**Kick-off: battery-electric survey drone, vertical take-off, winged cruise**

Our mapping customers work from farm tracks and clearings with no runway. They need long flight lines, so we are building an unmanned aeroplane that lifts off and lands vertically and cruises on a wing. Plan for 40 a year.

**Flight**
- Payload 1 kg. The usual load is a mapping camera of 330 g: base 56 x 56 mm, 46 mm high, two M3 threads 48 mm apart, looking straight down.
- Two hours at 20 m/s on a cruise budget of 400 W, plus four minutes of vertical flight.
- Batteries of 44.4 V nominal, to suit the customers' chargers.
- With the batteries down to 36 V, thrust for at least 1.2 times the weight in the hover.
- If a battery or its plug fails in the hover, the aircraft must still land under control.
- Limit load on the wing 3.8 g.

**Size and handling**
- At most 20 kg ready to fly.
- At most 4 m span and 2.4 m length.
- For the van, no packed piece over 1.8 m long or 1.1 m wide.
- Two people rig it in 15 minutes with hand tools.
- Landings on grass or gravel: ground load of twice the weight, with a third of that sideways or aft.
- 0 to 40 °C, dust, light rain.
- The crew can stop every propeller by hand without the flight computer, from at least 150 mm outside the lifting propellers' reach.

**Money**
- Parts and assembly below 25,000 dollars an aircraft.
- One-off tooling below 20,000 dollars in total.

We are a small aircraft workshop with benches, light machines and a paint booth. Around us are the usual suppliers: foundries, laminators, electronics assemblers, sheet-metal and machine shops, moulders, extruders, printing bureaux and model-aircraft wholesalers.

# The design

**What the flight asks for**

Two hours at 400 W is 800 Wh. I start from a 16 kg aircraft, but size the structure for 18.3 kg, because harness and payload tend to add up. That is 180 N, or 45 N a rotor with four rotors. At that weight the hover takes about 3.1 kW, so four minutes add about 205 Wh.

Two packs of 44.4 V and 13.5 Ah hold 1,200 Wh and weigh 5.2 kg. A third, at 2.6 kg, would take the loaded aircraft to 20.9 kg, over the limit.

**Separate propellers for lifting and cruising**

Tilting the lift rotors would save a motor. But an 18 x 6.5 inch lifting propeller advances only 165 mm a turn, so at 20 m/s it must pass 7,270 rpm before it pulls at all. A coarser blade would spoil the hover, and each tilt joint could fail in transition. I choose four fixed lift rotors that stop in cruise, and one 16 x 12 inch pusher.

The pusher leaves the nose free for camera, probe and receivers. It also rules out a central tail boom, so two booms at 425 mm from the centre line carry both the rotors and the tail.

The rotors sit 491 mm ahead of and behind the spar, and the balance belongs midway between them. The tightest gap between propellers is from the pusher's tip to the rear lift discs, about 35 mm. A 20 inch lift propeller would cut it to about 10 mm, so 18 inches it is.

**Thrust, torque and yaw**

- **Lift motors:** 43 N takes 0.9 N·m, against 1.1 rated. Full thrust of 80 N takes 1.7 N·m, against 2.2 peak. Each draws up to 42 A through a 60 A controller.
- **Low batteries:** full thrust needs 41 V. At 36 V it falls to about 80 x (36/41)² = 62 N, so four rotors give 1.37 times 180 N.
- **Yaw:** drag torque alone gives 0.021 N·m per newton of thrust difference. Leaning each rotor 5° outboard adds 491 mm x sin 5° = 0.043 N·m, which triples it.
- **Pusher:** 50 N accelerates 18.3 kg at 2.7 m/s² from the hover. Its 6061 firewall rests on a shoulder that takes the thrust, and a key takes the torque.

**A wing that comes off at the booms**

A span of 3.6 m with a mean chord of 0.23 m gives about 0.82 m². At 18.3 kg and 20 m/s the lift coefficient is 0.9. If the section reaches 1.3, the stall is near 17 m/s.

Round carbon tubes carry the bending. At 3.8 g each half wing lifts 341 N.

- **Centre spar, 28 x 25.1 mm:** about 220 N·m where it leaves the spar block. Divided by 763 mm³ that is 290 MPa, against roughly 570. Its bolt holes run fore and aft, on the neutral axis.
- **Joiner, 25 x 22 mm:** about 117 N·m at the boom, 190 MPa. It reaches 200 mm into the outer panel.
- **Panel spar, 20 x 16.1 mm where the joiner ends:** about 76 N·m, 170 MPa. Its thinner lengths further out see less.

A pin 99 mm behind the joiner sets the panel's angle and one M3 screw locks it. The plug mates blind and floats in rubber, so it carries no load.

The panel's spar is bonded to the shell only at its root. Nylon moves about 2 mm over 1 m for 20 K, and the spar has 3 mm of end play.

**Shells without moulds**

Carbon sandwich would be lighter. But pod, wings, booms and tail would need about a dozen pairs of moulds, and at an assumed 3,000 dollars a pair that is 36,000, well over the tooling limit. Sintered PA12 needs none, and it makes ribs, hinge seats and spigots in the same piece. I accept thin painted nylon skins, 1.0 mm on most of the outer wing, over the carbon tubes.

The shells are cut into lengths that common printers take, with spigots, keys or frames to line them up. Stringers stiffen the wing skins. I estimate buckling at 6.5 g, or 4.5 g if the print is wavy.

Flat frames and trays are routed phenolic laminate. Plates and covers are laser-cut aluminium. Round fittings are turned. Milling from plate is kept for the spar block, hardpoints and motor clamps, where bores must be true, and for the heat sink's fins.

**Booms and tail**

The boom tubes are 20 x 17 mm. Full thrust acts 391 mm from the hardpoint's mouth: 31 N·m over 375 mm³ is 83 MPa. The cable slot ends 145 mm from the motor, where the thrust's moment is about a third of that. On the rear tube the tail loads the slot more: an estimated 29 N a boom, 0.77 m away, makes 22 N·m. Over the roughly 180 mm³ left beside the slot that is about 120 MPa, still far below 570.

The balance suits the hover but lies ahead of where the wing would like it, and the cambered section adds a nose-down moment. The tailplane is therefore set 5° nose down, which leaves the elevators more of their throw. The whole tail slides onto two 80 mm spigots under slit collars.

**Control surfaces**

Six identical 10 mm servos drive the surfaces through equal 14 mm arms. At an assumed top speed of 32 m/s an aileron needs about 627 Pa x 0.485 m x (0.038 m)² x 0.3 = 0.13 N·m, and the servo gives 0.35 continuously. The surfaces run on bought pinned hinges.

**Standing on the ground**

Two feet on a 5 mm 7075 bow and one rear leg make a tripod that cannot rock. At twice the weight each front foot carries 107 N. With a third of that sideways, the moment at the belly pad's edge is 107 N x 273 mm + 36 N x 185 mm = 36 N·m. Over 171 mm³ at the bolt holes that is 210 MPa, against a yield of about 500 for 7075.

**Power and leads**

Each pack has its own plug, 100 A fuse and solid-state switch. Together they feed the 200 A peak. At 44.4 V one pack can hold the hover at about 69 A, on a plug rated 70 A continuous; at 36 V it exceeds that.

Each of the five motor feeds has its own 50 A fuse on the power board. Without it, a short in one feed could set the wing alight, or blow both pack fuses and stop every rotor. It carries the 42 A peak, and at half the rating of the packs' 100 A fuses it blows before them.

Avionics and servos are fed ahead of the switches, so they outlive a stop. A latching button on the nose opens both switches directly.

The lift motors' feeds run through the inner wing, the hardpoint and the boom tubes. The tail servos' leads go on through the tail tubes. Motors, controllers, servos, packs, autopilot, tubes and propellers are bought.

**Building and servicing**

The pod is bonded around its frames and spars, then stands on its gear. Inner wings follow, then the booms, each with two bolts and a dowel. Panels and tail slide on after them; propellers, camera, autopilot and packs come last. Packs enter under the canopy and are held by a drop-in stop. A top hatch opens over the autopilot, a belly hatch brings the camera out, and small hatches cover the servo boards.

**Check against the brief**

- **Payload 1 kg:** the given camera fits; the full kilogram and its trim in flight are to be tested.
- **Two hours, 400 W:** about 1,005 of 1,200 Wh used; the 400 W is to be tested, and extra mass eats into it.
- **44.4 V:** met, both packs are 12S.
- **20 kg:** design mass 16 kg. Adding up the pieces suggests 17.5 kg, or 18.3 kg fully loaded; to be weighed.
- **Size:** met, 3.6 m by 2.1 m against 4 m by 2.4 m.
- **Packed pieces:** met; the longest is 1.63 m (limit 1.8 m) and the widest 0.96 m (limit 1.1 m), with the lift propellers parked along the booms.
- **Thrust at 36 V:** 1.37 by calculation; to be tested.
- **Battery failure:** to be tested. At 36 V one pack gives about 85 A, above the plug's continuous rating, so the landing must be prompt. Its maker must say for how long it bears that, or a larger one is needed. A shorted pack would draw current from the other and could blow its fuse, which stops every rotor, so the switches must also block reverse current, which isn't specified yet.
- **3.8 g:** the spar tubes hold by calculation; fittings and skin buckling to be tested.
- **Landing load:** to be tested. In a level landing the bow has ample margin by calculation; a landing on one foot loads it more. If that foot took everything, 120 N·m would make 700 MPa, past yield. Its real share, and the rear leg, must be worked out and the bow thickened to suit.
- **0 to 40 °C, dust, rain:** spar play, gaskets and drains provided, but the canopy over the packs and the belly hatch still need gaskets; to be tested.
- **Hand stop:** met, about 220 mm outside the nearest disc, against 150 mm.
- **15-minute rigging:** to be tested.
- **Unit cost:** not costed; parts and hours at 40 a year must be priced before release. Printed shells, bought tubes and flat-cut plates serve it.
- **Tooling:** not costed. No moulds or dies, only jigs, which need quotes.

Weak spots still open: about 0.4° of free play in each surface, which needs a flutter sum and perhaps tighter links, and the narrow gap between pusher and rear discs, which needs the sway of booms and blades worked out and perhaps a smaller pusher propeller.

Two more remain, and whoever flies the aircraft must reckon with them:
- **A blown feed fuse:** it costs its motor, and in the hover the aircraft, so people must keep clear of it there. The cure is doubled lift drives; whether the buyer will fly without them is still to be asked.
- **A cruise close to the stall when loaded:** a gust could drop the aircraft on someone. From the first cruise on, with or without load, the autopilot is set to start the lift rotors when the airspeed falls below 18 m/s, 1 m/s above the calculated stall. Flight tests over empty ground must then correct that speed; each start costs battery. If the margin proves too thin, the wing needs more area.

design.py (build123d, millimetres) builds the pieces and their assembly, and ends with product, the parts list, where each made piece names the folder of its shop programs. Its other words: bodies: what moves as one, the first standing still; joins: how the copies of a body hold; joints: a tree, each at 0 in the pose drawn; loops: pins that close a linkage; cables: drawn only; order: each copy with the way it comes from, and how far; show: about six seconds of the product at work; yearly: how many are made in a year; spec: the ratings, loads, sizes and flows of such a product; drives: what moves each axis; tools: tool points with their payload; balances: it walks, flies, swims or balances. Part 1 of 4:

FILE: design.py
"""Twin-boom VTOL survey aeroplane: four lift rotors, a pusher and six control surfaces.

x runs aft from the nose, y to the right wing, z up from the feet.
"""
import math
from bisect import bisect
from functools import cache
from itertools import accumulate

from build123d import *


WING_WALL, TIP_WALL, POD_WALL, BOOM_WALL, TAIL_WALL = 1.0, 1.2, 1.6, 1.1, 0.9
INNER_WALL, FAIRING_RIB, SPIGOT_WALL = 1.4, 5, 3  # these carry the rotors' twist into the pod
RIB, END_RIB = 1.2, 2.0
BOND, SEAM = 0.15, 0.4  # glue gap or play, a side, in printed seats; gap round hatches

# ---- Main axes
BOOM_Y, BOOM_Z = 425, 343
SPAR_X = 786  # also midway between the rotors
ROTOR_ARM = 491
DIHEDRAL = 5
CANT = 5  # each boom is rolled about its tube: the thrust leans outboard, which triples the rotors' yaw moment
PUSHER_Z = 285
TAIL_Z = 554

# ---- Pod. Rows: x, half width, belly, widest line, top, fullness above and below
POD = [(6, 12, 196, 207, 220, 2, 2), (12, 22, 192, 209, 230, 2, 2.2), (26, 33, 189, 212, 240, 2.1, 2.6),
       (55, 44, 187, 217, 252, 2.2, 3.2), (105, 54, 186, 223, 265, 2.3, 3.8), (190, 63, 186, 233, 281, 2.4, 4.2),
       (400, 73, 185, 250, 314, 2.5, 4.4), (530, 77, 186, 258, 332, 2.6, 4.4), (640, 78, 190, 263, 341, 2.6, 4.4),
       (770, 74, 199, 269, 344, 2.6, 4.2), (900, 63, 213, 275, 339, 2.5, 3.8), (1020, 49, 230, 281, 330, 2.3, 3),
       (1114, 35, 250, PUSHER_Z, 320, 2, 2)]
POD_JOINTS = (385, 764)

# ---- Wing, in a frame that starts at the boom and rises with the dihedral.
# Rows: station, leading edge, trailing edge, depth above and below the mean line, rise
CAMBER, TRAILING_EDGE = 0.03, 0.8
SADDLE = 18  # half the width of the slice of wing that belongs to the boom
FAIRING_END, TIP_START = -266, 1010
FAIRING = [(-400, 530, 1048, 27, 76, 0), (-365, 560, 1042, 26, 60, 0), (-335, 597, 1035, 25, 43, 0),
           (-300, 628, 1029, 23, 31, 0), (FAIRING_END, 647, 1025, 22, 26, 0)]
INNER_WING = [FAIRING[-1], (-200, 668, 1018, 21, 22, 0), (-130, 681, 1013, 20, 20, 0), (-SADDLE, 693, 1004, 19, 19, 0)]
OUTER_WING = [(SADDLE, 696, 1001, 19, 19, 0), (TIP_START, 826, 975, 9.5, 9.5, 0)]
WING_TIP = [OUTER_WING[-1], (1080, 843, 982, 8.5, 8.5, 2), (1180, 883, 1000, 7, 7, 11), (1283, 942, 1028, 5, 5, 31),
            (1384, 1022, 1064, 2, 2, 63)]
PANEL_JOINTS = (SADDLE, 370, 740, TIP_START)

# ---- Boom, about its tube. Rows as for the pod
NECK = (14, -11.6, 0, 11.6, 2.2, 2.4)
BOOM_JOINTS = (668, 1028)
BOOM_NOSE = [(232, 5, -15, -11, -7, 2, 2), (237, 17, -22, -12, 3, 2, 2.4), (252, 31, -26, -13, 14, 2, 3),
             (275, 40, -27, -14, 19, 2, 3.6), (305, 42, -27, -14, 20, 2, 4), (370, 37, -27, -14, 17, 2, 4),
             (430, 30, -25, -12, 14, 2, 4), (490, 22, -19, -7, 12.5, 2, 3.2), (560, 16, -13, -2, 11.8, 2.1, 2.6),
             (BOOM_JOINTS[0], *NECK)]
BOOM_WAIST = [(BOOM_JOINTS[0], *NECK), (684, 14.5, -14.5, 0, 13.4, 2.2, 2.4), (750, 15, -22, 0, 14, 2.4, 2.6),
              (810, 15, -22, 0, 14, 2.4, 2.6), (900, 15, -17, 0, 12.5, 2.2, 2.6), (980, 14, -12.5, 0, 11.8, 2.2, 2.4),
              (BOOM_JOINTS[1], *NECK)]
BOOM_TAIL = [(BOOM_JOINTS[1], *NECK), (1075, 19, -16, -4, 12.5, 2, 3), (1140, 30, -25, -11, 16, 2, 4),
             (1200, 38, -27, -14, 20, 2, 4), (1270, 42, -27, -14, 20, 2, 4), (1312, 37, -26, -13, 18, 2, 3.6),
             (1355, 22, -19, -6, 14, 2, 2.8), (1405, 12.5, -11.6, 0, 11.6, 2, 2)]

# ---- Tail. Fin rows: height (measured on round the corner), leading edge, trailing edge, half thickness
TAILPLANE = (1854, 1980, 8.5)
TAIL_INCIDENCE = -5  # the tailplane is set nose down about its tongues, so that it trims the cruise and leaves the elevators their throw
TAILPLANE_END, CORNER_R = 360, 40
CORNER_START = TAIL_Z - CORNER_R
CORNER_END = CORNER_START + CORNER_R * math.pi / 2
FIN_END = CORNER_END + BOOM_Y - CORNER_R - TAILPLANE_END
FIN = [(BOOM_Z, 1622, 1820, 8.5), (366, 1655, 1833, 8.5), (410, 1708, 1866, 8.5), (470, 1772, 1915, 8.5),
       (CORNER_START, 1817, 1950, 8.5), (549, 1843, 1972, 8.5), (CORNER_END + 4, *TAILPLANE), (FIN_END, *TAILPLANE)]
VENTRAL = [(178, 1781, 1818, 1.5), (188, 1769, 1820, 2.5), (240, 1727, 1821, 4.5), (296, 1682, 1821, 6.5),
           (322, 1651, 1821, 7.5), FIN[0]]
BULLET = [(1605, 11.5), (1640, 12.5), (1695, 12.5), (1735, 10), (1765, 4)]  # x, radius of the tube's fairing
SKID_Z, SKID_TONGUE = 230, (1746, 1786, 3)  # tongue: from x, to x, thickness

CENTRE_SPAR, JOINER = (28, 25.1), (25, 22)
BOOM_TUBE, TAIL_TUBE, TAIL_SPAR, LEG_CORE = (20, 17), (20, 18), (5, 3), (10, 8)
TAIL_JOINER, TAIL_JOINER_REACH = (10, 8), 80
TUBE_FIT = 0.1  # glue gap or sliding fit, on the diameter, in metal sockets
ROOT = -BOOM_Y / math.cos(math.radians(DIHEDRAL))  # the station of the centre line
SPAR_START, CENTRE_SPAR_LENGTH = ROOT + 4, 434  # it runs on through the hardpoint as its pilot
JOINER_REACH = 218  # each side of the boom: 200 in the centre spar and 200 in the panel
OUTER_SPAR_X, OUTER_SPAR_SWEEP = 826, 3
# The outer panel's spar is three tubes bonded into each other: size, from and to along its axis. Spar and joiner are bonded
# to the shell at its root only; the other collars slide, so the nylon is free to grow and shrink by 2 between 0 and 40 C.
PANEL_SPARS = {"Root spar": ((20, 16.1), 0, 520), "Outer spar": ((16, 13.1), 440, 800), "Tip spar": ((13, 11), 730, 1035)}
SPAR_END_PLAY = 3

# ---- Wing fittings
BLOCK_HALF, BLOCK_HEIGHT, BLOCK_FRONT, BLOCK_BACK = 62, 33, 20, 21
BLOCK_BOLTS = (18, 42)
HARDPOINT_OUT, HARDPOINT_HEIGHT, HARDPOINT_HUB, HARDPOINT_NOSE, PIN_BOSS = 12, 24, 33, 23.8, 14
TUBE_START, FRONT_SOCKET, REAR_SOCKET = 44, 100, 106  # from the spar: floors and mouths of the boom tubes' sockets
SOCKET_LIP = 16  # its bore keeps the leads off the tube's edge
BOOM_BOLT, SADDLE_JOINT = 20, 40  # from the spar
JOINT_RIB, BOOM_RIB, JOINT_RIB_END = 3, 5, 930
DOWEL, DOWEL_GRIP, DOWEL_PLAY = (5, 10), 0.02, 0.04  # tight in the boom rib, free in the hardpoint
FEED_X, FEED_WAY = 34, 18  # all leads enter the hardpoint this far before and behind the spar, and go into the tubes' open ends
RIB_WAYS = ((SPAR_X - FEED_X, 0), (SPAR_X + FEED_X, 0))
GROMMET_BORE, GROMMET_HOLE, GROMMET_D, GROMMET_LIP = 12, 14, 17, 1.5
FEED_CORE, FEED_JOINT, FEED_JOINT_S, FEED_JOINT_H = 4, (6, 24), -62, 4  # 4 mm2 cores, and their bullet connectors in the wing
PIN_X, PIN_D, PIN_END = 885, 8, 56
PIN_STUD, PIN_GROOVE, PIN_KEY, PIN_KEY_HOLE = (5, 7.5), (5.2, 3.6), (3, 3.5), (2.9, 5)  # across, long
LOCK_X, LOCK_S, LOCK_SEAT = PIN_X - 4.2, 45, -11
PLUG_X, PLUG_SIZE, PLUG_FACE, PLUG_LENGTH, PLUG_FLANGE, PLUG_BUSH = 856, (24, 10), 24, 12, 1.5, 1.5
NODE_X, NODE_H, NODE_SIZE, BOARD = 870, -6, (40, 80), 1.6
NODE_PORTS, NODE_PITCH = 8, 12  # the three servo sockets on the node board
NODE_S, NODE_SCREWS = -76, ((-16, 16), (16, -30))
NODE_HATCH, NODE_HATCH_SCREWS, NODE_HATCH_H, NODE_HATCH_TILT, NODE_HATCH_FLANGE = (62, 92), (53, 64), 13.3, 5, 2
FRONT_WEB_X, REAR_WEB_X, SPAR_WEB, TIP_WEB_SWEEP, SPIGOT = 804, 950, 4, 16, 8
# Stringers under the upper and the lower skin: places as shares of the chord, depth as a share of half the wing's thickness
STRINGER, STRINGERS = 1.0, {1: ((0.15, 0.28, 0.41, 0.54, 0.67), 0.45), -1: ((0.25, 0.41, 0.57), 0.32)}
ROOT_SPIGOTS = ((712, 756, 24), (822, 890, 24))  # from x, to x, height
PANEL_SPIGOTS = dict(zip(PANEL_JOINTS[1:], ((860, 920, 14), (880, 926, 11), (890, 930, 8))))
INNER_RIBS, INNER_WINDOWS, INNER_WEB_HOLES = (-195, -128), ((712, 760), (832, 884), (892, 938)), (-230, -162, -76)
PANEL_RIBS, PANEL_WEB_HOLES, WINDOW_END = ((115, 210, 290), (435, 530, 625), (805, 870)), (66, 160, 250, 330), 926
TIP_RIBS, TIP_HOLLOW_END = {1100: (872, 935), 1190: (908, 955)}, 1270  # station: window
LIGHT_S, LIGHT_D = 941, 8

# ---- Lift drives; heights from the boom tube, distances from the motor towards the wing
WELL_D, PLATE_D, PLATE_TOP, PLATE = 75, 73, -13, 3
MOUNT_X, MOUNT_Y, MOUNT_WIDTH, MOUNT_THICK, MOUNT_FOOT = 23, 22.5, 52, 7, 6
PINCH_Y, PINCH_LUG, PINCH_SLIT = 14.5, (18.5, 7.5), 3  # the mount's clamp
MOTOR_PCD, PROP_PCD, CLAMP = 25, 18, 2
LIFT_MOTOR = dict(d=55.6, length=32, shaft=6, bearing=13)  # 686 bearings
PUSHER_MOTOR = dict(d=50, length=56, shaft=8, bearing=16)  # 688 bearings
BEARING_WIDTH = 5
LIFT_PROP = dict(radius=228, pitch=165, chord=44, hub=26, height=7)  # 18 x 6.5 inches
PUSHER_PROP = dict(radius=203, pitch=305, chord=36, hub=26, height=12)  # 16 x 12 inches
# Blade rows: share of the radius, share of the chord, half thickness, steepest angle
BLADE = [(0.03, 0.4, 2.2, 6), (0.14, 0.58, 2.1, 14), (0.26, 0.9, 1.9, 24), (0.38, 1, 1.7, 30), (0.5, 0.95, 1.5, 30),
         (0.63, 0.83, 1.2, 30), (0.76, 0.67, 1, 30), (0.89, 0.48, 0.7, 30), (1, 0.2, 0.4, 30)]
ESC_SIZE, ESC_SCREWS = (54, 26, 11), 40
ESC_AT, ESC_SEAT, ESC_PLATE, ESC_PLATE_SCREWS = 88, -24.5, (78, 36), 68
SHEET = 1.5
TUBE_SLOT, SLOT_LINER, TUBE_SLOT_AT = (44, 10), 1, 122  # the cable slot opens into the controller's bay
FRONT_TUBE_END, REAR_TUBE_END = 262, 1403
BULKHEADS, NOSE_HOLLOW, TAIL_HOLLOW = (44, 195), (239, 535), (1066, 1368)

# ---- Tail coupling and tailplane joint
COLLAR_D, COLLAR_LENGTH, COLLAR_SCREWS = 31, 34, (9, 25)
COLLAR_SCREW_H, COLLAR_SPOT, COLLAR_SLIT, TAIL_TUBE_SLIT = 12.4, (6, 5), 2, 42  # spot face: across, from the slit's middle
SPIGOT_SHOULDER, SPIGOT_BONDED, SPIGOT_FREE, SPIGOT_BORE = 4, 40, 80, 14
TAIL_TUBE_X, TAIL_TUBE_END = REAR_TUBE_END + SPIGOT_SHOULDER, 1690
TAIL_PLUG, TAIL_FLANGE = 12, 2  # length of each half of the connector, and of the socket's flange
TAIL_PLUG_X = TAIL_TUBE_X + SPIGOT_FREE + TAIL_FLANGE
TAIL_SPAR_X, TONGUE_X, TONGUE, TONGUE_SCREW_X, TONGUE_WAY_X = 1865, 1900, (48, 9, 16), 1910, 1888
TONGUE_WAY = (11, 6)  # the servo's plug passes
FIN_RIB, FIN_WINDOW, VENTRAL_HOLLOW = 495, (1808, 1870, 7), 245
TAILPLANE_RIBS = {TAIL_JOINER_REACH - 1: (1876, 1900), 150: (1876, 1924), 290: (1876, 1924)}  # y: window

# ---- Control surfaces. In a bay's frame x runs aft from the hinge, y along it from the horn, z inward from the cover
LINK, LINK_EYE, ARM, HORN = 32, 3, 14, 2
HORN_TAB = (2.5, 10, 1.5)  # from x, to x, top
SERVO_THICK, SERVO_X, SERVO_Y, SERVO_SCREWS = 10, (-57, -27), (4, 39.5), ((-60, 12), (-24, 12))
SERVO_PLUG, SERVO_PLUG_END = (6, 4, 3.4), 41.5
COVER_AT, COVER, COVER_SCREWS = (-42, 20), (58, 60), (50, 52)
HINGE_LEAVES, HINGE_WIDTH, HINGE_LEAF, HINGE_KNUCKLE, HINGE_PIN = (-19, 11), 8, 1.4, 3.6, 1.5
HINGE_GAP, PIVOT_PLAY = 0.5, 0.03  # a hinge and two link eyes leave a surface 0.4 degrees of play
# end: the gap at each end, which takes the printed lengths' tolerance; the first hinge, nearest the horn, locates the surface
AILERON = dict(span=(-240, 245), nose=8.5, end=2, hinges=(-10, -226, -118, 110, 231), throw=20)
ELEVATOR = dict(span=(-170, 170), nose=7.5, end=1.5, hinges=(60, -60, -150, 150), throw=25)
RUDDER = dict(span=(-100, 80), nose=5.5, end=1, hinges=(10, -86, 66), throw=25)
AILERON_HORN, AILERON_TILT = (945, 695, -1.2), 2
ELEVATOR_HORN = (1943, 177, TAIL_Z)
RUDDER_HORN, RUDDER_RAKE = (1850, 0, 425), 38

# ---- Pod: hatches and what they hide
CANOPY_SEAM, SILL = ((112, 258), (323, 266), (520, 308)), 6
CANOPY_SCREWS = ((128, 259), (511, 308))  # x, height of the seat
CANOPY_PLAY = 1.2  # along the pod, at the canopy's front screw and front edge
GASKET, GASKET_SEAT, GASKET_WIDTH, FINGER = 2, 1.4, 3.5, 16  # foam as cut and as squeezed; the notches that lift the hatches
HATCH_X, HATCH, HATCH_Z, HATCH_OPENING, HATCH_SCREWS = 907, (186, 72), 319, (150, 62), 164
BAY_X, BAY_HATCH, BAY_Z, BAY_OPENING, BAY_SCREWS = 198, (114, 80), 191, (92, 66), (102, 40)
CAMERA_X, CAMERA, CAMERA_TRAY, DAMPER, DAMPERS, WINDOW_D = 209, (56, 56, 46), (66, 62), 10, (54, 50), 34
CAMERA_SCREWS, RANGER_X, RANGER_EYES = 48, 163, (-7, 7)
FRAME, FRAME_INSET, FRONT_FRAME_TOP, THIN_TRAY = 4, 3.2, 271, 2
PACK, PACK_END, FLOOR_Z, TRAY = (250, 52, 84), 751, 210, 3
PACK_START = PACK_END - PACK[0]
TRAY_X, TRAY_HALF, TRAY_SCREW_X, TRAY_SCREW_Y = (396, 750), 56, (410, 492), 34
TRAY_SCREWS = [(x, y) for x in TRAY_SCREW_X for y in (-TRAY_SCREW_Y, TRAY_SCREW_Y)]
TRAY_SINK_D = 6.8  # for an ISO 10642 M3 head
PACK_Y, PACK_PLAY = PACK[1] / 2 + 0.2, 0.5
RAIL_Y, RAIL_Z, ROOF_Z = PACK_Y + PACK[1] / 2 + PACK_PLAY, FLOOR_Z + 4, FLOOR_Z + PACK[2] + PACK_PLAY
SIDE_RAIL, TOP_RAIL, RAIL_FLARE = (420, 720), (526, 700), (30, 10)  # from x, to x; lead-in: long, wide
STOP, STOP_NOTCH, STOP_GRIP = (114, 58, 2), (54, 14), (32, 111.8, 20)  # grip: width, height, finger hole
STOP_POST, STOP_RAMP = (8, 4, 59.4), (3, 25)  # post: before and behind the packs' face, outer y
SOCKET, SOCKET_X, SOCKET_FLOOR, PLUG_GRIP = (32, 16, 26), 488, 14, 22
SIDE_Y, PLUS_Z, MINUS_Z = 63, 236, 253  # each pack's two leads run as a pair along its own wall
SOCKET_Z = (PLUS_Z + MINUS_Z) / 2
FUSE, FUSE_X, SWITCH, SWITCH_X = (56, 18, 14), 560, (60, 24, 14), 690
PAD, PAD_HEIGHTS = (80, 8, 12), (221, 283)  # free size; the packs squeeze the foam by 1, with about 45 N
HOOP_X, LOOM_Y, FRONT_LOOM, REAR_LOOM = 640, 61, (240, 266), (231, 281)  # ways: from z, to z
NOSE_FLOOR, TRAY_BEARER, TRAY_WINDOWS, OPEN_TOP = 299, 720, (450, 575, 640, 705), 330
NOSE_SHELF, RECEIVER_Y = (88, 220), 19  # x, top; both compasses lie here, 330 ahead of the nearest battery lead
DRAINS, DRAIN_D = (340, 450, 773), 3
VENT_AT, VENT_D = (605, -77, 239), 5
POWER_X, POWER_Z, POWER_SIZE = 894, 234, (120, 60)
POWER_POSTS = [(x, y) for x in (-8, 55) for y in (-25, 25)]  # from the board's middle
POWER_PROPS = [(-42, y) for y in (-26, 0, 26)]  # they back the terminals and outlets
OUTLETS = [(-34, -17), (-34, 17), (-21, -17), (-21, 17), (53, 0)]  # front, rear and pusher controllers
OUTLET_HEIGHT = 26
FEED_FUSE, FEED_FUSES = (9, 29, 30), [(x, 0) for x in range(1, 42, 10)]  # one for each outlet, upright in clips
TERMINALS, NODE_OUTLET, PILOT_OUTLET, CAMERA_OUTLET = (-52.5, 20), (5, 25), (-9, 0), (40, 25)
TERMINAL_PINS, TERMINAL_PITCH, TERMINAL_HOLE = 5, 2.54, 1.45  # press-fit, in a square grid
TAP_INLET = (16.5, 25)  # the avionics' own feed from each pack
STANDOFF, DECK_X = 55, (880, 980)
DECK_Z = POWER_Z + BOARD + STANDOFF
PILOT_X, RADIO_X = 915, 964
FIREWALL_X, FIREWALL, FIREWALL_D, PUSHER_PCD, DRIVER = 1058, 5, 65, 57, 12
INLET, INLET_Y, AIR_WAY_R, AIR_WAY_D = (1012, 1042, 7), 12, 19.5, 17  # the pusher's cooling air
SINK_AT, SINK_TILT, SINK, SINK_BASE, SINK_FIN, SINK_SCREWS = (985, 0, 226.5), 8.5, (104, 38), 2, 3, 92
PITOT_AT, PITOT_DROOP, PITOT_D, PITOT_LENGTH = (7, 0, 206), 5, 6, 128
ANTENNA_AT, ANTENNA_OUT, ANTENNA_DROOP, ANTENNA_LENGTH = (935, 61, 270), 30, 29, 188
BUTTON_AT = (806, -72, 256)
STOP_BUTTON_AT, STOP_BUTTON_LEAN, STOP_BUTTON_D = (52, 41, 229), (18, 13), 12  # on the nose, 220 outside the nearest disc

# ---- Landing gear
BOW_X, BOW_TOP, BOW, BOW_FLAT, BOW_R, BOW_ANGLE = 600, 187, 5, 85, 187.5, 62
BOW_WIDTH, FOOT_WIDTH, FOOT_X, FOOT_R, FOOT_FLAT, FOOT_PAD = 50, 26, 571, 25, 20, 3
BOW_BOLTS, GEAR_FLOOR, GEAR_BEARER, BACKING = (28, 64), 5, 4, (42, 80, 6)
LEG_AT, LEG_RAKE, LEG_TOP_D, LEG_FOOT_D, LEG_FOOT = (1068, 0, 238), 7, 20, 14, (44, 16, 4)
LEG_SOCKET_D, LEG_SOCKET, LEG_SEAT, LEG_PIN, LEG_CORE_LENGTH = 25, 30, 7, 20, 220
KEEL = (1042, 1110, 18)  # from x, to x, half width
NUT_PLATE, NUT_PLATE_X, NUT_PLATE_SEAT, LEG_SOCKET_BASE = (42, 26, 6), -4, 5, 5.5
LEG_SPOT = (8, 0.7)  # spot faces: across, deep

CLEAR = {2: 2.4, 3: 3.4, 4: 4.5, 5: 5.5, 6: 6.6}  # clearance holes
PIN_HOLE = 3.2  # for an M3 screw that serves as a pin
TAPPING_PILOT, TAPPING_CLEAR = 1.7, 2.7  # for a 2.2 screw that forms its own thread
LEAD_IN = 0.4
VOLTS = 44.4
CUT = Mode.SUBTRACT


# ======================================================================== curves and lofted bodies
WING = Pos(0, BOOM_Y, BOOM_Z) * Rot(DIHEDRAL, 0, 0)


def sin(degrees):
    return math.sin(math.radians(degrees))


def cos(degrees):
    return math.cos(math.radians(degrees))


def row_at(rows, t):
    """The row at t, on smooth curves through the rows that never overshoot them."""
    rates = [[(v - u) / (b[0] - a[0]) for u, v in zip(a, b)] for a, b in zip(rows, rows[1:])]
    inner = [[2 * p * q / (p + q) if p * q > 0 else 0 for p, q in zip(a, b)] for a, b in zip(rates, rates[1:])]
    slopes = [rates[0], *inner, rates[-1]]
    k = min(max(bisect([row[0] for row in rows], t) - 1, 0), len(rows) - 2)
    step = rows[k + 1][0] - rows[k][0]
    f = (t - rows[k][0]) / step
    return [(1 - f) ** 2 * ((1 + 2 * f) * a + f * step * p) + f * f * ((3 - 2 * f) * b + (f - 1) * step * q)
            for a, b, p, q in zip(rows[k], rows[k + 1], slopes[k], slopes[k + 1])]


def spread(start, end, count):
    return [start + (end - start) * k / (count - 1) for k in range(count)]


def oval(row, inset=0.0):
    """The cross-section of pod or boom that a row describes."""
    x, half, low, mid, high, above, below = row
    edges = []
    for way, rise, power in ((1, high - mid - inset, above), (-1, low - mid + inset, below)):
        fine = [Vector(x, way * (half - inset) * math.copysign(abs(cos(a)) ** (2 / power), cos(a)),
                       mid + rise * round(sin(a), 9) ** (2 / power)) for a in spread(0, 180, 361)]
        run = [0, *accumulate((b - a).length for a, b in zip(fine, fine[1:]))]
        spots = [(bisect(run, s) - 1, s) for s in spread(0, run[-1], 13)[1:-1]]
        points = [fine[i] + (fine[i + 1] - fine[i]) * ((s - run[i]) / (run[i + 1] - run[i])) for i, s in spots]
        ends = [Vector(0, 0, up * way * run[-1] / 12) for up in (1, -1)]
        edges.append(Edge.make_spline([fine[0], *points, fine[-1]], ends, parameters=list(range(13)), scale=False))
    return Wire(edges)


def hull(rows, count, wall=0.0, span=None):
    """A smooth body along x; with a wall, the room inside it between the two x of span."""
    steps = [math.hypot(b[0] - a[0], b[1] - a[1]) ** 0.6 for a, b in zip(rows, rows[1:])]
    marks = [0, *accumulate(steps)]
    table = [(mark, *row) for mark, row in zip(marks, rows)]
    fine = spread(0, marks[-1], 600)
    places = [row_at(table, t)[1] for t in fine]
    first, last = (fine[bisect(places, x)] for x in span) if span else (0, marks[-1])
    sections = []
    for t in spread(first, last, count):
        row, ahead = row_at(table, t)[1:], row_at(table, t - 0.01)[1:]
        for k, way in ((1, -1), (2, 1), (4, -1)):
            row[k] += way * wall * math.hypot(1, (row[k] - ahead[k]) / (row[0] - ahead[0]))
        sections.append(oval(row))
    return Solid.make_loft(sections)


def foil_point(u, lead, trail, over, under, camber):
    """u runs from -1 at the trailing edge, under the section and round its nose, to 1."""
    chord, f = trail - lead, u * u
    mean = 4 * camber * chord * (f * (1 - f) - 0.21)
    return Vector(lead + chord * f, 0, mean + 2.6 * (over if u > 0 else under) * u * (1 - f) + TRAILING_EDGE / 2 * u * f)


def foil(lead, trail, over, under, camber=0.0, wall=0.0):
    """An aerofoil in the XZ plane; with a wall, the outline inside that wall."""
    shape, end = (lead, trail, over, under, camber), 1.0
    while wall and (foil_point(end, *shape) - foil_point(-end, *shape)).Z < 2 * wall + TRAILING_EDGE:
        end -= 0.001
    points = []
    for u in spread(-end, end, 21):
        along = (foil_point(u + 0.001, *shape) - foil_point(u - 0.001, *shape)).normalized()
        points.append(foil_point(u, *shape) + Vector(along.Z, 0, -along.X) * wall)
    return Wire([Edge.make_spline(points, parameters=list(range(21))), Edge.make_line(points[-1], points[0])])


def wing_body(rows, start, end, count=2, wall=0.0):
    """The wing between two stations; with a wall, the room inside it."""
    stations = [row_at(rows, s) for s in spread(start, end, count)]
    return Solid.make_loft([Pos(0, s, rise) * foil(*shape, CAMBER, wall) for s, *shape, rise in stations], count == 2)


def pitched(angle, z=0.0):
    """A turn, nose up, about the middle of the tailplane's tongues."""
    return Pos(TONGUE_X, 0, z) * Rot(0, angle, 0) * Pos(-TONGUE_X, 0, -z)


def fin_body(rows, start, end, count, wall=0.0):
    """The right fin about its own mid-plane: upright, then round the corner, where it twists to the tailplane's incidence."""
    sections = []
    for t, lead, trail, half in (row_at(rows, t) for t in spread(start, end, count)):
        turn = math.degrees(min(max(t - CORNER_START, 0) / CORNER_R, math.pi / 2))
        y = CORNER_R * (cos(turn) - 1) - max(t - CORNER_END, 0)
        z = min(t, CORNER_START) + CORNER_R * sin(turn)
        nose = lead + 1.5 * wall  # the leading edge's sweep would thin the wall
        twist = pitched(-TAIL_INCIDENCE * sin(turn) ** 2)
        sections.append(Pos(0, y, z) * Rot(90 + turn, 0, 0) * twist * foil(nose, trail, half, half, wall=wall))
    return Solid.make_loft(sections)


def tailplane_body(start, end, wall=0.0):
    lead, trail, half = TAILPLANE
    return Solid.extrude(Pos(0, start, TAIL_Z) * Face(foil(lead, trail, half, half, wall=wall)), (0, end - start, 0))


@cache
def pod_hull(wall=0.0):
    return hull(POD, 26, wall, (28, POD[-1][0] - 16) if wall else None)


@cache
def pod_body(wall=0.0):
    """The pod with both wing root fairings."""
    fairing = WING * wing_body(FAIRING, FAIRING[0][0], FAIRING_END - (FAIRING_RIB if wall else 0), 8, wall)
    return pod_hull(wall).fuse(fairing, fairing.mirror(Plane.XZ)).solid()


def ventral_skin():
    return fin_body(VENTRAL, VENTRAL[0][0], BOOM_Z, 12)


def fin_skin():
    with BuildPart() as skin:
        with BuildSketch(Plane.XY.offset(BOOM_Z)):
            with BuildLine():
                Spline(*BULLET)
                Polyline(BULLET[-1], (BULLET[-1][0], 0), (BULLET[0][0], 0), BULLET[0])
            make_face()
        revolve(axis=Axis((0, 0, BOOM_Z), (1, 0, 0)))
    bullet = skin.part.rotate(Axis((0, 0, BOOM_Z), (1, 0, 0)), 80)
    return fin_body(FIN, BOOM_Z, FIN_END, 22).fuse(ventral_skin()).fuse(bullet).solid()


# ======================================================================== frames
ALONG_X, ALONG_Y, UPSIDE_DOWN = Rot(0, 90, 0), Rot(-90, 0, 0), Rot(180, 0, 0)
RIB_PLANE, FRAME_PLANE = Plane.XZ.location, Plane.YZ.location
AILERON_BAY = Pos(AILERON_HORN) * Rot(0, -AILERON_TILT, 0)
TAIL = pitched(TAIL_INCIDENCE, TAIL_Z)
ELEVATOR_BAY = Pos(ELEVATOR_HORN)
RUDDER_BAY = Pos(RUDDER_HORN) * Rot(0, RUDDER_RAKE, 0) * ALONG_Y
OUTER_SPAR_AXIS = Pos(OUTER_SPAR_X, SADDLE + 1, 0) * Rot(0, 0, -OUTER_SPAR_SWEEP) * ALONG_Y
LIGHT = Pos(foil_point(0, *row_at(OUTER_WING, LIGHT_S)[1:5], CAMBER) + (2, LIGHT_S, 1)) * Rot(0, -90, 0)
NODE_SEAT = Pos(NODE_X, NODE_S, NODE_H)
NODE_HATCH_SEAT = Pos(NODE_X, NODE_S, NODE_HATCH_H) * Rot(0, NODE_HATCH_TILT, 0)
PITOT = Pos(PITOT_AT) * Rot(0, -90 - PITOT_DROOP, 0)
PUSHER = Pos(FIREWALL_X, 0, PUSHER_Z) * ALONG_X
HEAT_SINK = Pos(SINK_AT) * Rot(0, -SINK_TILT, 0)
LEG = Pos(LEG_AT) * Rot(0, -LEG_RAKE, 0)
ANTENNA = Pos(ANTENNA_AT) * Rot(0, ANTENNA_DROOP, 0) * ALONG_Y
BUTTON = Pos(BUTTON_AT) * Rot(90, 0, 0)
STOP_BUTTON = Pos(STOP_BUTTON_AT) * Rot(0, 0, STOP_BUTTON_LEAN[0]) * Rot(STOP_BUTTON_LEAN[1], 0, 0) * ALONG_Y
SOCKETS = [Plane((SOCKET_X, side * SIDE_Y, SOCKET_Z), (0, -1, 0), (-1, 0, 0)).location for side in (-1, 1)]
FUSE_SEATS, SWITCH_SEATS = ([Pos(x, side * (SIDE_Y + size[2] / 2), PLUS_Z) * Rot(side * 90, 0, 0) for side in (-1, 1)]
                            for x, size in ((FUSE_X, FUSE), (SWITCH_X, SWITCH)))
BOOM_ROLL = Rot(-DIHEDRAL - CANT, 0, 0)  # in the wing's frame
# Pieces longer than the printer's room are built lying along its diagonal.
SLANT, AILERON_SLANT = Rot(0, -48, 0), Rot(48, 0, 0)


def flipped(place, flat=False):
    """The mirror image of a place, for a piece that is symmetric about its own XZ plane (flat: its XY plane)."""
    plane = Plane(place)
    origin, x_dir, z_dir = (Vector(v.X, -v.Y, v.Z) for v in (plane.origin, plane.x_dir, plane.z_dir))
    return Plane(origin, x_dir, -z_dir if flat else z_dir).location


def grid(length, width):
    return [(x, y) for x in (-length / 2, length / 2) for y in (-width / 2, width / 2)]


def pair(distance):
    return [(-distance / 2, 0), (distance / 2, 0)]


def bolt_circle(d):
    return grid(d * cos(45), d * sin(45))


# ======================================================================== features, added to the part being built
def block(xs, ys, zs, mode=Mode.ADD):
    with Locations((min(xs), min(ys), min(zs))):
        Box(*(abs(b - a) for a, b in (xs, ys, zs)), align=Align.MIN, mode=mode)


def barrel(d, start, end, mode=Mode.ADD):
    with Locations((0, 0, (start + end) / 2)):
        Cylinder(d / 2, abs(end - start), mode=mode)


def prism(sketch, start, end, mode=Mode.ADD):
    add([Solid.extrude(Pos(0, 0, start) * face, (0, 0, end - start)) for face in sketch.faces()], mode=mode)


def funnel(d, z, way, mode=CUT, depth=LEAD_IN):
    """The lead-in of a bore whose mouth lies at z and looks along way."""
    radii = (d / 2 - depth, d / 2 + 2 * depth)[::way]
    with Locations((0, 0, z - way * depth / 2)):
        Cone(*radii, 3 * depth, mode=mode)


def insert_hole(thread, length):
    """For a heat-set insert whose face lies at z = 0; drawn among a shell's cuts."""
    barrel(thread + 1, -length - 1.5, 0)


def rounded(size, radius, grow=0.0):
    with BuildSketch() as outline:
        RectangleRounded(size[0] + 2 * grow, size[1] + 2 * grow, radius + grow)
    return outline.sketch


def slot(start, end, height, middle=0.0, grow=0.0):
    with BuildSketch() as outline:
        with Locations(((start + end) / 2, middle)):
            SlotOverall(end - start + 2 * grow, height + 2 * grow)
    return outline.sketch


def polygon(*corners):
    with BuildSketch() as outline:
        with BuildLine():
            Polyline(*corners, close=True)
        make_face()
    return outline.sketch


def shell(skin, room, ribs, cuts, pads=None):
    """A printed shell: its skin, hollowed except for the ribs, with pads added and then the cuts made."""
    with BuildPart() as hollow:
        add(room)
        add(ribs.part, mode=CUT)
    with BuildPart() as piece:
        add(skin)
        add(hollow.part, mode=CUT)
        if pads:
            add(pads.part)
        add(cuts.part, mode=CUT)
    return piece.part


def laid(part, place):
    with BuildPart() as piece:
        with Locations(place):
            add(part)
    return piece.part


def other_hand(part):
    with BuildPart() as piece:
        add(part)
        mirror(about=Plane.XZ, mode=Mode.REPLACE)
    return piece.part


def turned(profile):
    """A piece revolved about z from (diameter, z) corners."""
    with BuildPart() as piece:
        with BuildSketch(Plane.XZ):
            with BuildLine():
                Polyline([(d / 2, z) for d, z in profile], close=True)
            make_face()
        revolve()
    return piece.part


# ======================================================================== control surfaces and their bays
def hinge_zone(surface, grow=0.0, longer=None):
    """The room of a control surface in its bay's frame: round about the hinge, open to the rear."""
    radius, longer = surface["nose"] + grow, grow if longer is None else longer
    with BuildPart() as zone:
        with BuildSketch(Plane.XZ.offset(longer - surface["span"][0])):
            add(slot(-radius, 90, 2 * radius))
        extrude(amount=surface["span"][0] - surface["span"][1] - 2 * longer)
    return zone.part


def hinge_ribs(surface, wall):
    """The cove's wall, and a block for each hinge's fixed leaf."""
    add(hinge_zone(surface, HINGE_GAP + wall, surface["end"] + END_RIB))
    for y in surface["hinges"]:
        block((HINGE_LEAVES[0] - 1.4, 0), (y - HINGE_WIDTH + 1, y + HINGE_WIDTH - 1), (-14, 14))


def leaf_slot(y, end, play=BOND):
    half, high = HINGE_WIDTH / 2 + play, HINGE_LEAF / 2 + BOND
    block((0, end + math.copysign(2 * BOND, end)), (y - half, y + half), (-high, high))


def hinge_cuts(surface):
    add(hinge_zone(surface, HINGE_GAP, surface["end"]))
    first, *others = surface["hinges"]
    leaf_slot(first, HINGE_LEAVES[0])
    for y in others:
        leaf_slot(y, HINGE_LEAVES[0], surface["end"] - HINGE_GAP)


def bay_ribs(hand):
    """The landing of a servo cover, with four posts that tie it to the far skin"""
    with Locations((COVER_AT[0], hand * COVER_AT[1])):
        prism(rounded(COVER, 3, 1.6), -20, -SERVO_THICK / 2 + 1.5)
        with Locations(grid(*COVER_SCREWS)):
            barrel(5.6, -10, 20)


def bay_cuts(hand):
    with Locations((COVER_AT[0], hand * COVER_AT[1])):
        prism(rounded(COVER, 3, 0.3), -20, -SERVO_THICK / 2)
        with Locations(grid(*COVER_SCREWS)):
            barrel(TAPPING_PILOT, -10, 2)
    block((SERVO_X[0] - 6.5, SERVO_X[1] + 6.5), (-2 * hand, 42 * hand), (-10, -2))


def control_surface(skin, room, surface, wall):
    """A surface cut from the skin, in its bay's frame; with a room, hollow between its blocks. The powder leaves by the hinges' notches."""
    notch, half = HINGE_KNUCKLE / 2 + HINGE_GAP, HINGE_WIDTH / 2 + HINGE_GAP
    with BuildPart() as piece:
        add(skin)
        add(hinge_zone(surface), mode=Mode.INTERSECT)
        if room:
            with BuildPart(mode=CUT):
                add(room)
                add(hinge_zone(surface, -wall, -END_RIB), mode=Mode.INTERSECT)
                block((-20, 90), (-4, 4), (-20, 20), CUT)
                for y in surface["hinges"]:
                    block((notch - 1, 90), (y - HINGE_WIDTH + 1, y + HINGE_WIDTH - 1), (-20, 20), CUT)
        with BuildPart(mode=CUT):
            for y in surface["hinges"]:
                block((-20, notch), (y - half, y + half), (-20, 20))
                leaf_slot(y, HINGE_LEAVES[1])
        block((HORN_TAB[0] - BOND, HORN_TAB[1] + BOND), (-HORN / 2 - BOND, HORN / 2 + BOND), (-20, HORN_TAB[2] if room else 20), CUT)
    return piece.part


@cache
def make_right_aileron():
    skin, room = (AILERON_BAY.inverse() * wing_body(OUTER_WING, 400, TIP_START, wall=w) for w in (0, TIP_WALL))
    return laid(control_surface(skin, room, AILERON, TIP_WALL), AILERON_SLANT)


def make_elevator():
    skin, room = (ELEVATOR_BAY.inverse() * tailplane_body(0, TAILPLANE_END, w) for w in (0, TAIL_WALL))
    return control_surface(skin, room, ELEVATOR, TAIL_WALL)


def make_rudder():
    return control_surface(RUDDER_BAY.inverse() * fin_body(FIN, BOOM_Z, FIN_END, 22), None, RUDDER, TAIL_WALL)


def make_hinge_leaf(fixed):
    """One half of a bought hinge about y: the fork with its riveted pin, or the eye that runs on it."""
    end, half, thick = HINGE_LEAVES[0 if fixed else 1], HINGE_WIDTH / 2, (-HINGE_LEAF / 2, HINGE_LEAF / 2)
    root = math.copysign(HINGE_KNUCKLE / 2 + 0.3, end)
    knuckles = ((-half, -half / 2), (half / 2, half)) if fixed else ((0.05 - half / 2, half / 2 - 0.05),)
    with BuildPart() as leaf:
        block((root, end), (-half, half), thick)
        chamfer(leaf.faces().sort_by(Axis.X)[0 if fixed else -1].edges(), LEAD_IN)
        for ys in knuckles:
            block((0, root), ys, thick)
            with Locations(ALONG_Y):
                barrel(HINGE_KNUCKLE, *ys)
        with Locations(ALONG_Y):
            barrel(HINGE_PIN - PIVOT_PLAY if fixed else HINGE_PIN, -half, half, Mode.ADD if fixed else CUT)
    return leaf.part


def make_servo_cover():
    with BuildPart() as cover:
        with BuildSketch():
            with Locations(COVER_AT):
                RectangleRounded(*COVER, 3)
                with Locations(grid(*COVER_SCREWS)):
                    Circle(TAPPING_CLEAR / 2, mode=CUT)
            with Locations(*SERVO_SCREWS):
                Circle(CLEAR[2] / 2, mode=CUT)
            with Locations((-LINK, 0)):
                SlotOverall(18, 3.6, mode=CUT)
        extrude(amount=SHEET / 2, both=True)
    return cover.part


def make_horn():
    front, back, top = HORN_TAB
    with BuildPart() as horn:
        with BuildSketch():
            with BuildLine():
                Polyline((-3, -ARM), (-3, 2 - ARM), (front, -7.5), (front, top), (back, top), (back, -8), (3, -ARM))
                ThreePointArc((3, -ARM), (0, -ARM - 3), (-3, -ARM))
            make_face()
            with Locations((0, -ARM)):
                Circle(1, mode=CUT)  # M2
        extrude(amount=HORN / 2, both=True)
    return horn.part


def make_link():
    with BuildPart() as link:
        with BuildSketch():
            SlotCenterToCenter(LINK, 6.5)
            with Locations(pair(LINK)):
                Circle(LINK_EYE / 2, mode=CUT)  # H7
        extrude(amount=SHEET / 2, both=True)
    return link.part


# ======================================================================== wing
def rib_window(rows, s, start, end):
    """A lightening hole between two x that leaves a cap above and below."""
    _, lead, trail, over, under, rise = row_at(rows, s)
    places = [math.sqrt((x - lead) / (trail - lead)) for x in (start + 4, end - 4)]
    top = min(foil_point(u, lead, trail, over, under, CAMBER).Z for u in places)
    bottom = max(foil_point(-u, lead, trail, over, under, CAMBER).Z for u in places)
    return slot(start, end, min(top - bottom - 7, end - start - 2), (top + bottom) / 2 + rise)


def wing_ribs(stations, thickness=RIB):
    for s in stations:
        block((500, 1100), (s - thickness / 2, s + thickness / 2), (-60, 60))


def rib_cut(sketch, start, end, mode=Mode.ADD):
    with Locations(RIB_PLANE):
        prism(sketch, -end, -start, mode)


def stringers(rows, start, end, count=2):
    """Blades along both skins, which keep them from buckling up to 6.5 g, or 4.5 g if the print is wavy"""
    stations = [row_at(rows, s) for s in spread(start, end, count)]
    with BuildPart() as blades:
        for side, (shares, depth) in STRINGERS.items():
            for u in (side * math.sqrt(share) for share in shares):
                planes = [Plane(foil_point(u, *row[1:5], CAMBER) + (0, row[0], 0), (1, 0, 0), (0, 1, 0)) for row in stations]
                add(Solid.make_loft([Wire.make_rect(STRINGER, 2 * depth * row[3], plane) for row, plane in zip(stations, planes)], True))
    return blades.part


def outer_spar_x(s):
    return OUTER_SPAR_X + (s - SADDLE) * sin(OUTER_SPAR_SWEEP) / cos(OUTER_SPAR_SWEEP)


def joint_rib_outline(row, grow=0.0):
    with BuildSketch() as outline:
        add(RIB_PLANE.inverse() * Face(foil(*row[1:5], CAMBER, 2.2 - grow)))
        with Locations(((row[1] + 14 + JOINT_RIB_END) / 2, 0)):
            Rectangle(JOINT_RIB_END - row[1] - 14 + 2 * grow, 60, mode=Mode.INTERSECT)
    return outline.sketch


def plug_outline(grow):
    return slot(PLUG_X - PLUG_SIZE[0] / 2, PLUG_X + PLUG_SIZE[0] / 2, PLUG_SIZE[1], 0, grow)


def rear_web_holes(stations):
    for s in stations:
        with Locations(Pos(REAR_WEB_X, s, -1.5) * ALONG_X):
            barrel(8, -2, 2)


@cache
def make_right_inner_wing():
    start, end, seat = FAIRING_END, -SADDLE, -SADDLE - BOOM_RIB
    posts = [NODE_SEAT * Pos(side * x, y) for x, y in NODE_SCREWS for side in (-1, 1)]
    with BuildPart() as ribs:
        wing_ribs(INNER_RIBS, END_RIB)
        for s in INNER_RIBS:
            for span in INNER_WINDOWS:
                rib_cut(rib_window(INNER_WING, s, *span), s - 2, s + 2, CUT)
        add(stringers(INNER_WING, start, end, 3))
        with Locations(NODE_SEAT):
            prism(rounded(NODE_SIZE, 1, 3), -2.5, 40, CUT)
        block((REAR_WEB_X - RIB / 2, REAR_WEB_X + RIB / 2), (start, end), (-30, 30))
        for s in (start + 4, *INNER_RIBS, seat - 4):  # collars that tie the spar to both skins
            block((SPAR_X - 19, SPAR_X + 19), (s - 6, s + 6), (-30, 30))
        block((FRONT_WEB_X, FRONT_WEB_X + END_RIB), (INNER_RIBS[1], end), (-30, 30))  # closes the torsion box beside the hatch
        with Locations(posts):
            barrel(6, -15, 0)
        with Locations(NODE_HATCH_SEAT):
            prism(rounded(NODE_HATCH, 6, 2.5), -2 - GASKET_SEAT, 20)
            with Locations((NODE_HATCH[0] / 2, 0)):
                barrel(FINGER + 3, -2, 20)
            with Locations(grid(*NODE_HATCH_SCREWS)):
                barrel(6, -6.5, 0)
    with BuildPart() as cuts:
        rib_cut(joint_rib_outline(INNER_WING[-1], BOND), seat, end + 1)
        with Locations(Pos(SPAR_X, 0, 0) * ALONG_Y):
            barrel(CENTRE_SPAR[0] + 2 * BOND, start - 1, end)
            funnel(CENTRE_SPAR[0] + 2 * BOND, start, -1, Mode.ADD)
            with Locations(pair(2 * BOOM_BOLT)):
                barrel(7, seat - 2, end)
        for span in ROOT_SPIGOTS:
            rib_cut(slot(*span, grow=BOND), start - 1, start + SPIGOT + 1)
        with Locations([Pos(x, 0, h) * ALONG_Y for x, h in RIB_WAYS]):
            barrel(GROMMET_D + 0.6, seat - BOOM_RIB - 1, end)
        with Locations(posts):
            barrel(TAPPING_PILOT, -5.6, 1)
        with Locations(NODE_HATCH_SEAT):
            prism(rounded(NODE_HATCH, 6, SEAM), -GASKET_SEAT, 20)
            prism(rounded(NODE_SIZE, 1, 2), -4.5, 1)
            with Locations((NODE_HATCH[0] / 2, 0)):
                barrel(FINGER, 0, 20)
            with Locations(grid(*NODE_HATCH_SCREWS)):
                barrel(4.4, -GASKET_SEAT, 0, CUT)  # the hatch is screwed down on these bosses
                barrel(TAPPING_PILOT, -7, 1)
        rear_web_holes(INNER_WEB_HOLES)
    room = wing_body(INNER_WING, start + END_RIB, seat - BOOM_RIB, 5, INNER_WALL)
    return shell(wing_body(INNER_WING, start, end, 5), room, ribs, cuts)


@cache
def make_right_node_hatch():
    """Flush in the wing's upper skin, over the node board"""
    with BuildPart() as hatch:
        add(NODE_HATCH_SEAT.inverse() * wing_body(INNER_WING, FAIRING_END, -SADDLE, 5))
        prism(rounded(NODE_HATCH, 6), 0, 20, Mode.INTERSECT)
        prism(rounded(NODE_SIZE, 3, 1), 0, 2.6, CUT)
        block((NODE_HATCH[0] / 2 - 2.5, NODE_HATCH[0]), (-6, 6), (0, 1.5), CUT)  # nail notch
        with Locations(grid(*NODE_HATCH_SCREWS)):
            barrel(TAPPING_CLEAR, 0, 10, CUT)
            barrel(5, NODE_HATCH_FLANGE, 10, CUT)
    return hatch.part


def make_node_gasket():
    with BuildPart() as gasket:
        prism(rounded(NODE_HATCH, 6), 0, GASKET)
        prism(rounded(NODE_SIZE, 1, 2), 0, GASKET, CUT)
        with Locations(grid(*NODE_HATCH_SCREWS)):
            barrel(4.8, 0, GASKET, CUT)
    return gasket.part

def panel_length(start, end, stations, ribs, cuts, first_rib=END_RIB):
    """A length of the outer panel: ribs with collars on the spar, stringers, and a hollow spigot that laps into the next length."""
    lean = Vector(sin(OUTER_SPAR_SWEEP), cos(OUTER_SPAR_SWEEP), 0)
    with BuildPart() as all_ribs:
        wing_ribs(stations)
        for s in stations:
            front = SPAR_X - 24 if s < JOINER_REACH else outer_spar_x(s) - 15
            for span in ((row_at(OUTER_WING, s)[1] + 14, front), (outer_spar_x(s) + 15, WINDOW_END)):
                rib_cut(rib_window(OUTER_WING, s, *span), s - 1, s + 1, CUT)
        add(ribs.part)
        add(stringers(OUTER_WING, start, end))
        for s in (start + 3, *stations, end - 3):
            half = 2.5 + max(size[0] for size, _, reach in PANEL_SPARS.values() if s < SADDLE + reach) / 2
            block((outer_spar_x(s) - half, outer_spar_x(s) + half), (s - 4, s + 4), (-30, 30))
        if start in PANEL_SPIGOTS:
            rib_cut(slot(*PANEL_SPIGOTS[start], grow=END_RIB), start, start + SPIGOT)
    with BuildPart() as pads:
        with BuildSketch(Plane.XZ.offset(-end)):
            add(slot(*PANEL_SPIGOTS[end]))
        extrude(amount=SPIGOT, dir=lean)
        chamfer(pads.faces().sort_by(Axis.Y)[-1].edges(), LEAD_IN)
    with BuildPart() as all_cuts:
        add(cuts.part)
        with Locations(OUTER_SPAR_AXIS):
            for size, _, reach in PANEL_SPARS.values():
                barrel(size[0] + 2 * BOND, -3, reach + SPAR_END_PLAY)
        for s, grow in ((start, BOND), (end, -1.6)):
            if s in PANEL_SPIGOTS:
                with BuildSketch(Plane.XZ.offset(-s)):
                    add(slot(*PANEL_SPIGOTS[s], grow=grow))
                extrude(amount=SPIGOT + 1, dir=lean, both=True)
    room = wing_body(OUTER_WING, start + first_rib, end - END_RIB, wall=WING_WALL)
    return shell(wing_body(OUTER_WING, start, end), room, all_ribs, all_cuts, pads)


@cache
def make_right_panel_root():
    (start, end), plug_end = PANEL_JOINTS[:2], PLUG_FACE + PLUG_LENGTH
    with BuildPart() as ribs:
        block((REAR_WEB_X - RIB / 2, REAR_WEB_X + RIB / 2), (start, end), (-30, 30))
        for ys in ((start, start + 11), (JOINER_REACH - 12, JOINER_REACH + 3)):  # they pass the spar's load to the joiner
            block((SPAR_X - 18, outer_spar_x(ys[1]) + 13.5), ys, (-30, 30))
        block((LOCK_X - 5.5, PIN_X + 7), (start, PIN_END - 2), (-30, 30))
        rib_cut(plug_outline(PLUG_BUSH + 1.8), start, plug_end + END_RIB)
    with BuildPart() as cuts:
        rib_cut(joint_rib_outline(OUTER_WING[0], BOND), start - 1, start + JOINT_RIB)
        rib_cut(plug_outline(PLUG_BUSH + 0.05), start, plug_end)
        rib_cut(plug_outline(-1.5), start, plug_end + END_RIB + 1)
        with Locations(Pos(SPAR_X, 0, 0) * ALONG_Y):
            barrel(JOINER[0] + 2 * BOND, start, JOINER_REACH + 1)
        with Locations(Pos(PIN_X, 0, 0) * ALONG_Y):
            barrel(PIN_D + 2 * BOND, start, PIN_END + 1)
        with Locations(Pos(LOCK_X, LOCK_S, LOCK_SEAT) * UPSIDE_DOWN):
            insert_hole(3, 4)
            barrel(PIN_HOLE, -19, 0)
            barrel(7, 0, 20)
        rear_web_holes(PANEL_WEB_HOLES)
    return panel_length(start, end, PANEL_RIBS[0], ribs, cuts, JOINT_RIB + END_RIB)


@cache
def make_right_panel_middle():
    with BuildPart() as ribs:
        with Locations(AILERON_BAY):
            hinge_ribs(AILERON, WING_WALL)
            bay_ribs(-1)
    with BuildPart() as cuts:
        with Locations(AILERON_BAY):
            hinge_cuts(AILERON)
            bay_cuts(-1)
    return panel_length(*PANEL_JOINTS[1:3], PANEL_RIBS[1], ribs, cuts)


@cache
def make_right_panel_end():
    with BuildPart() as ribs:
        with Locations(AILERON_BAY):
            hinge_ribs(AILERON, WING_WALL)
        with Locations(LIGHT):
            block((-20, 20), (-7, 7), (-15, 10))
    with BuildPart() as cuts:
        with Locations(AILERON_BAY):
            hinge_cuts(AILERON)
        with Locations(LIGHT):
            barrel(LIGHT_D + 2 * BOND, -12, 10)
            barrel(5, -20, 0)
        with Locations(Pos(outer_spar_x(LIGHT_S), LIGHT_S, 6.5) * FRAME_PLANE):  # the light's leads cross the spar
            prism(slot(-4, 4, 4.4), -20, 15)
    return panel_length(*PANEL_JOINTS[2:], PANEL_RIBS[2], ribs, cuts)


@cache
def make_right_wing_tip():
    (d, _), spar_start, spar_end = PANEL_SPARS["Tip spar"]
    with BuildPart() as ribs:
        wing_ribs(TIP_RIBS)
        for s, span in TIP_RIBS.items():
            rib_cut(rib_window(WING_TIP, s, *span), s - 1, s + 1, CUT)
        with Locations(Pos(outer_spar_x(TIP_START), TIP_START, 0) * Rot(0, 0, -TIP_WEB_SWEEP)):
            block((-SPAR_WEB / 2, SPAR_WEB / 2), (-5, 300), (-60, 60))
        with Locations(OUTER_SPAR_AXIS):
            block((-d / 2 - 3, d / 2 + 3), (-30, 30), (spar_start, spar_end + SPAR_END_PLAY + END_RIB))
        rib_cut(slot(*PANEL_SPIGOTS[TIP_START], grow=END_RIB), TIP_START, TIP_START + SPIGOT)
    with BuildPart() as cuts:
        with Locations(OUTER_SPAR_AXIS):
            barrel(d + 2 * BOND, spar_start, spar_end + SPAR_END_PLAY)
        with Locations(Pos(outer_spar_x(TIP_START) - 22, TIP_START, -1) * ALONG_Y):  # powder way
            barrel(8, -1, END_RIB + 1)
        with BuildSketch(Plane.XZ.offset(-TIP_START)):
            add(slot(*PANEL_SPIGOTS[TIP_START], grow=BOND))
        extrude(amount=SPIGOT + 1, dir=(sin(OUTER_SPAR_SWEEP), cos(OUTER_SPAR_SWEEP), 0), both=True)
    room = wing_body(WING_TIP, TIP_START + END_RIB, TIP_HOLLOW_END, 8, TIP_WALL)
    return shell(wing_body(WING_TIP, TIP_START, WING_TIP[-1][0], 10), room, ribs, cuts)


def make_boom_rib():
    """Closes the inner wing and takes the boom's two bolts and its dowel"""
    with BuildPart() as rib:
        with BuildSketch():
            with Locations((-SPAR_X, 0)):
                add(joint_rib_outline(INNER_WING[-1]))
                with Locations(*RIB_WAYS):
                    Circle(GROMMET_HOLE / 2, mode=CUT)
            Circle((CENTRE_SPAR[0] + 2 * TUBE_FIT) / 2, mode=CUT)
            with Locations(pair(2 * BOOM_BOLT)):
                Circle(2.5, mode=CUT)  # M5
            with Locations((PIN_X - SPAR_X, 0)):
                Circle((DOWEL[0] - DOWEL_GRIP) / 2, mode=CUT)
        extrude(amount=BOOM_RIB / 2, both=True)
    return rib.part


def make_root_rib():
    """Closes the outer panel"""
    with BuildPart() as rib:
        with BuildSketch():
            with Locations((-SPAR_X, 0)):
                add(joint_rib_outline(OUTER_WING[0]))
                for x, d in ((SPAR_X, JOINER[0] + 0.2), (OUTER_SPAR_X, PANEL_SPARS["Root spar"][0][0] + 0.4)):
                    with Locations((x, 0)):
                        Circle(d / 2, mode=CUT)
                with Locations((PIN_X, 0)):  # close on the pin in height only
                    SlotOverall(PIN_D + 1, PIN_D, mode=CUT)
                add(plug_outline(0.6), mode=CUT)
        extrude(amount=JOINT_RIB / 2, both=True)
    return rib.part


def spar_axes():
    """The two centre spars' axes, from the middle of the spar block."""
    return [Rot(0, 0, angle) * ALONG_X for angle in (180 - DIHEDRAL, DIHEDRAL)]


def block_bolts():
    return [(side * r * cos(DIHEDRAL), r * sin(DIHEDRAL)) for side in (-1, 1) for r in BLOCK_BOLTS]


def make_spar_block():
    """Joins the centre spars at their dihedral; z runs aft"""
    half = BLOCK_HEIGHT / 2
    corners = [(BLOCK_HALF * cos(DIHEDRAL) - h * sin(DIHEDRAL), BLOCK_HALF * sin(DIHEDRAL) + h * cos(DIHEDRAL)) for h in (-half, half)]
    with BuildPart() as piece:
        with BuildSketch(Plane.XY.offset(-BLOCK_FRONT)) as outline:
            Polygon((0, -half / cos(DIHEDRAL)), *corners, (0, half / cos(DIHEDRAL)), align=None)
            mirror(about=Plane.YZ)
            fillet(outline.vertices().filter_by_position(Axis.X, -1, 1), 40)
        extrude(amount=BLOCK_FRONT + BLOCK_BACK)
        with Locations(spar_axes()):
            barrel(CENTRE_SPAR[0] + TUBE_FIT, SPAR_START - ROOT, BLOCK_HALF + 1, CUT)
            funnel(CENTRE_SPAR[0] + TUBE_FIT, BLOCK_HALF, 1)
        with Locations(block_bolts()):
            barrel(CLEAR[5], -BLOCK_FRONT, 0, CUT)
            barrel(5, 0, BLOCK_BACK, CUT)  # M5
    return piece.part


def incidence_pin_profile():
    (stud, depth), (neck, width), d, length = PIN_STUD, PIN_GROOVE, PIN_D - 0.06, PIN_END - SADDLE
    near, far = (LOCK_S - SADDLE + side * width / 2 for side in (-1, 1))
    return [(0, -depth), (stud - 1.2, -depth), (stud, 0.6 - depth), (stud, -2), (stud - 1.1, -2), (stud - 1.1, 0), (d, 0),
            (d, near), (neck, near), (neck, far), (d, far), (d, length - 2), (d - 2, length), (0, length)]


def make_incidence_pin():
    """Screwed into the hardpoint, it sets the outer panel's incidence; the panel's lock screw lies in its groove"""
    flats, depth = PIN_KEY
    with BuildPart() as pin:
        add(turned(incidence_pin_profile()))  # M5 stud
        with BuildSketch(Plane.XY.offset(PIN_END - SADDLE)):
            RegularPolygon(flats / 2, 6, major_radius=False)
        extrude(amount=-depth, mode=CUT)
        barrel(PIN_KEY_HOLE[0], PIN_END - SADDLE - PIN_KEY_HOLE[1], PIN_END - SADDLE, CUT)
    return pin.part


# ======================================================================== booms
def hardpoint_outline(grow=0.0):
    with BuildSketch() as outline:
        with Locations(((REAR_SOCKET - TUBE_START) / 2, 0)):
            Rectangle(REAR_SOCKET + TUBE_START + 2 * grow, HARDPOINT_HEIGHT + 2 * grow)
        Circle(HARDPOINT_HUB / 2 + grow)
        fillet(outline.vertices().filter_by_position(Axis.X, -20, 20), 10 - grow)
    return outline.sketch


def make_hardpoint():
    """Holds both boom tubes, three diameters deep, on the centre spar's end; z runs outboard"""
    half = HARDPOINT_HEIGHT / 2
    with BuildPart() as piece:
        prism(hardpoint_outline(), -SADDLE, HARDPOINT_OUT)
        block((REAR_SOCKET - PIN_BOSS, REAR_SOCKET), (-half, half), (0, SADDLE))
        with Locations(ALONG_X):
            barrel(HARDPOINT_NOSE, -FRONT_SOCKET, -TUBE_START)
        barrel(CENTRE_SPAR[0] + TUBE_FIT, -SADDLE, HARDPOINT_OUT, CUT)
        funnel(CENTRE_SPAR[0] + TUBE_FIT, -SADDLE, -1)
        for axis, mouth in ((Rot(0, -90, 0), FRONT_SOCKET), (ALONG_X, REAR_SOCKET)):
            with Locations(axis):
                barrel(BOOM_TUBE[0] + TUBE_FIT, TUBE_START, mouth, CUT)
                funnel(BOOM_TUBE[0] + TUBE_FIT, mouth, 1)
                barrel(SOCKET_LIP, FEED_X, mouth, CUT)
        with Locations(pair(2 * FEED_X)):
            barrel(FEED_WAY, -SADDLE, HARDPOINT_OUT, CUT)
        with Locations(pair(2 * BOOM_BOLT)):
            barrel(CLEAR[5], -SADDLE, HARDPOINT_OUT, CUT)
        with Locations((PIN_X - SPAR_X, 0)):
            barrel(DOWEL[0] + DOWEL_PLAY, -SADDLE, 0, CUT)
            barrel(PIN_STUD[0], 0, SADDLE, CUT)  # M5
    return piece.part


def neck_keys(x, grow=0.0):
    """Two keys that clock a boom's lengths to each other"""
    block((x - 3 - grow, x + 3 + grow), (-12.2 - grow, 12.2 + grow), (-2 - grow, 2 + grow))
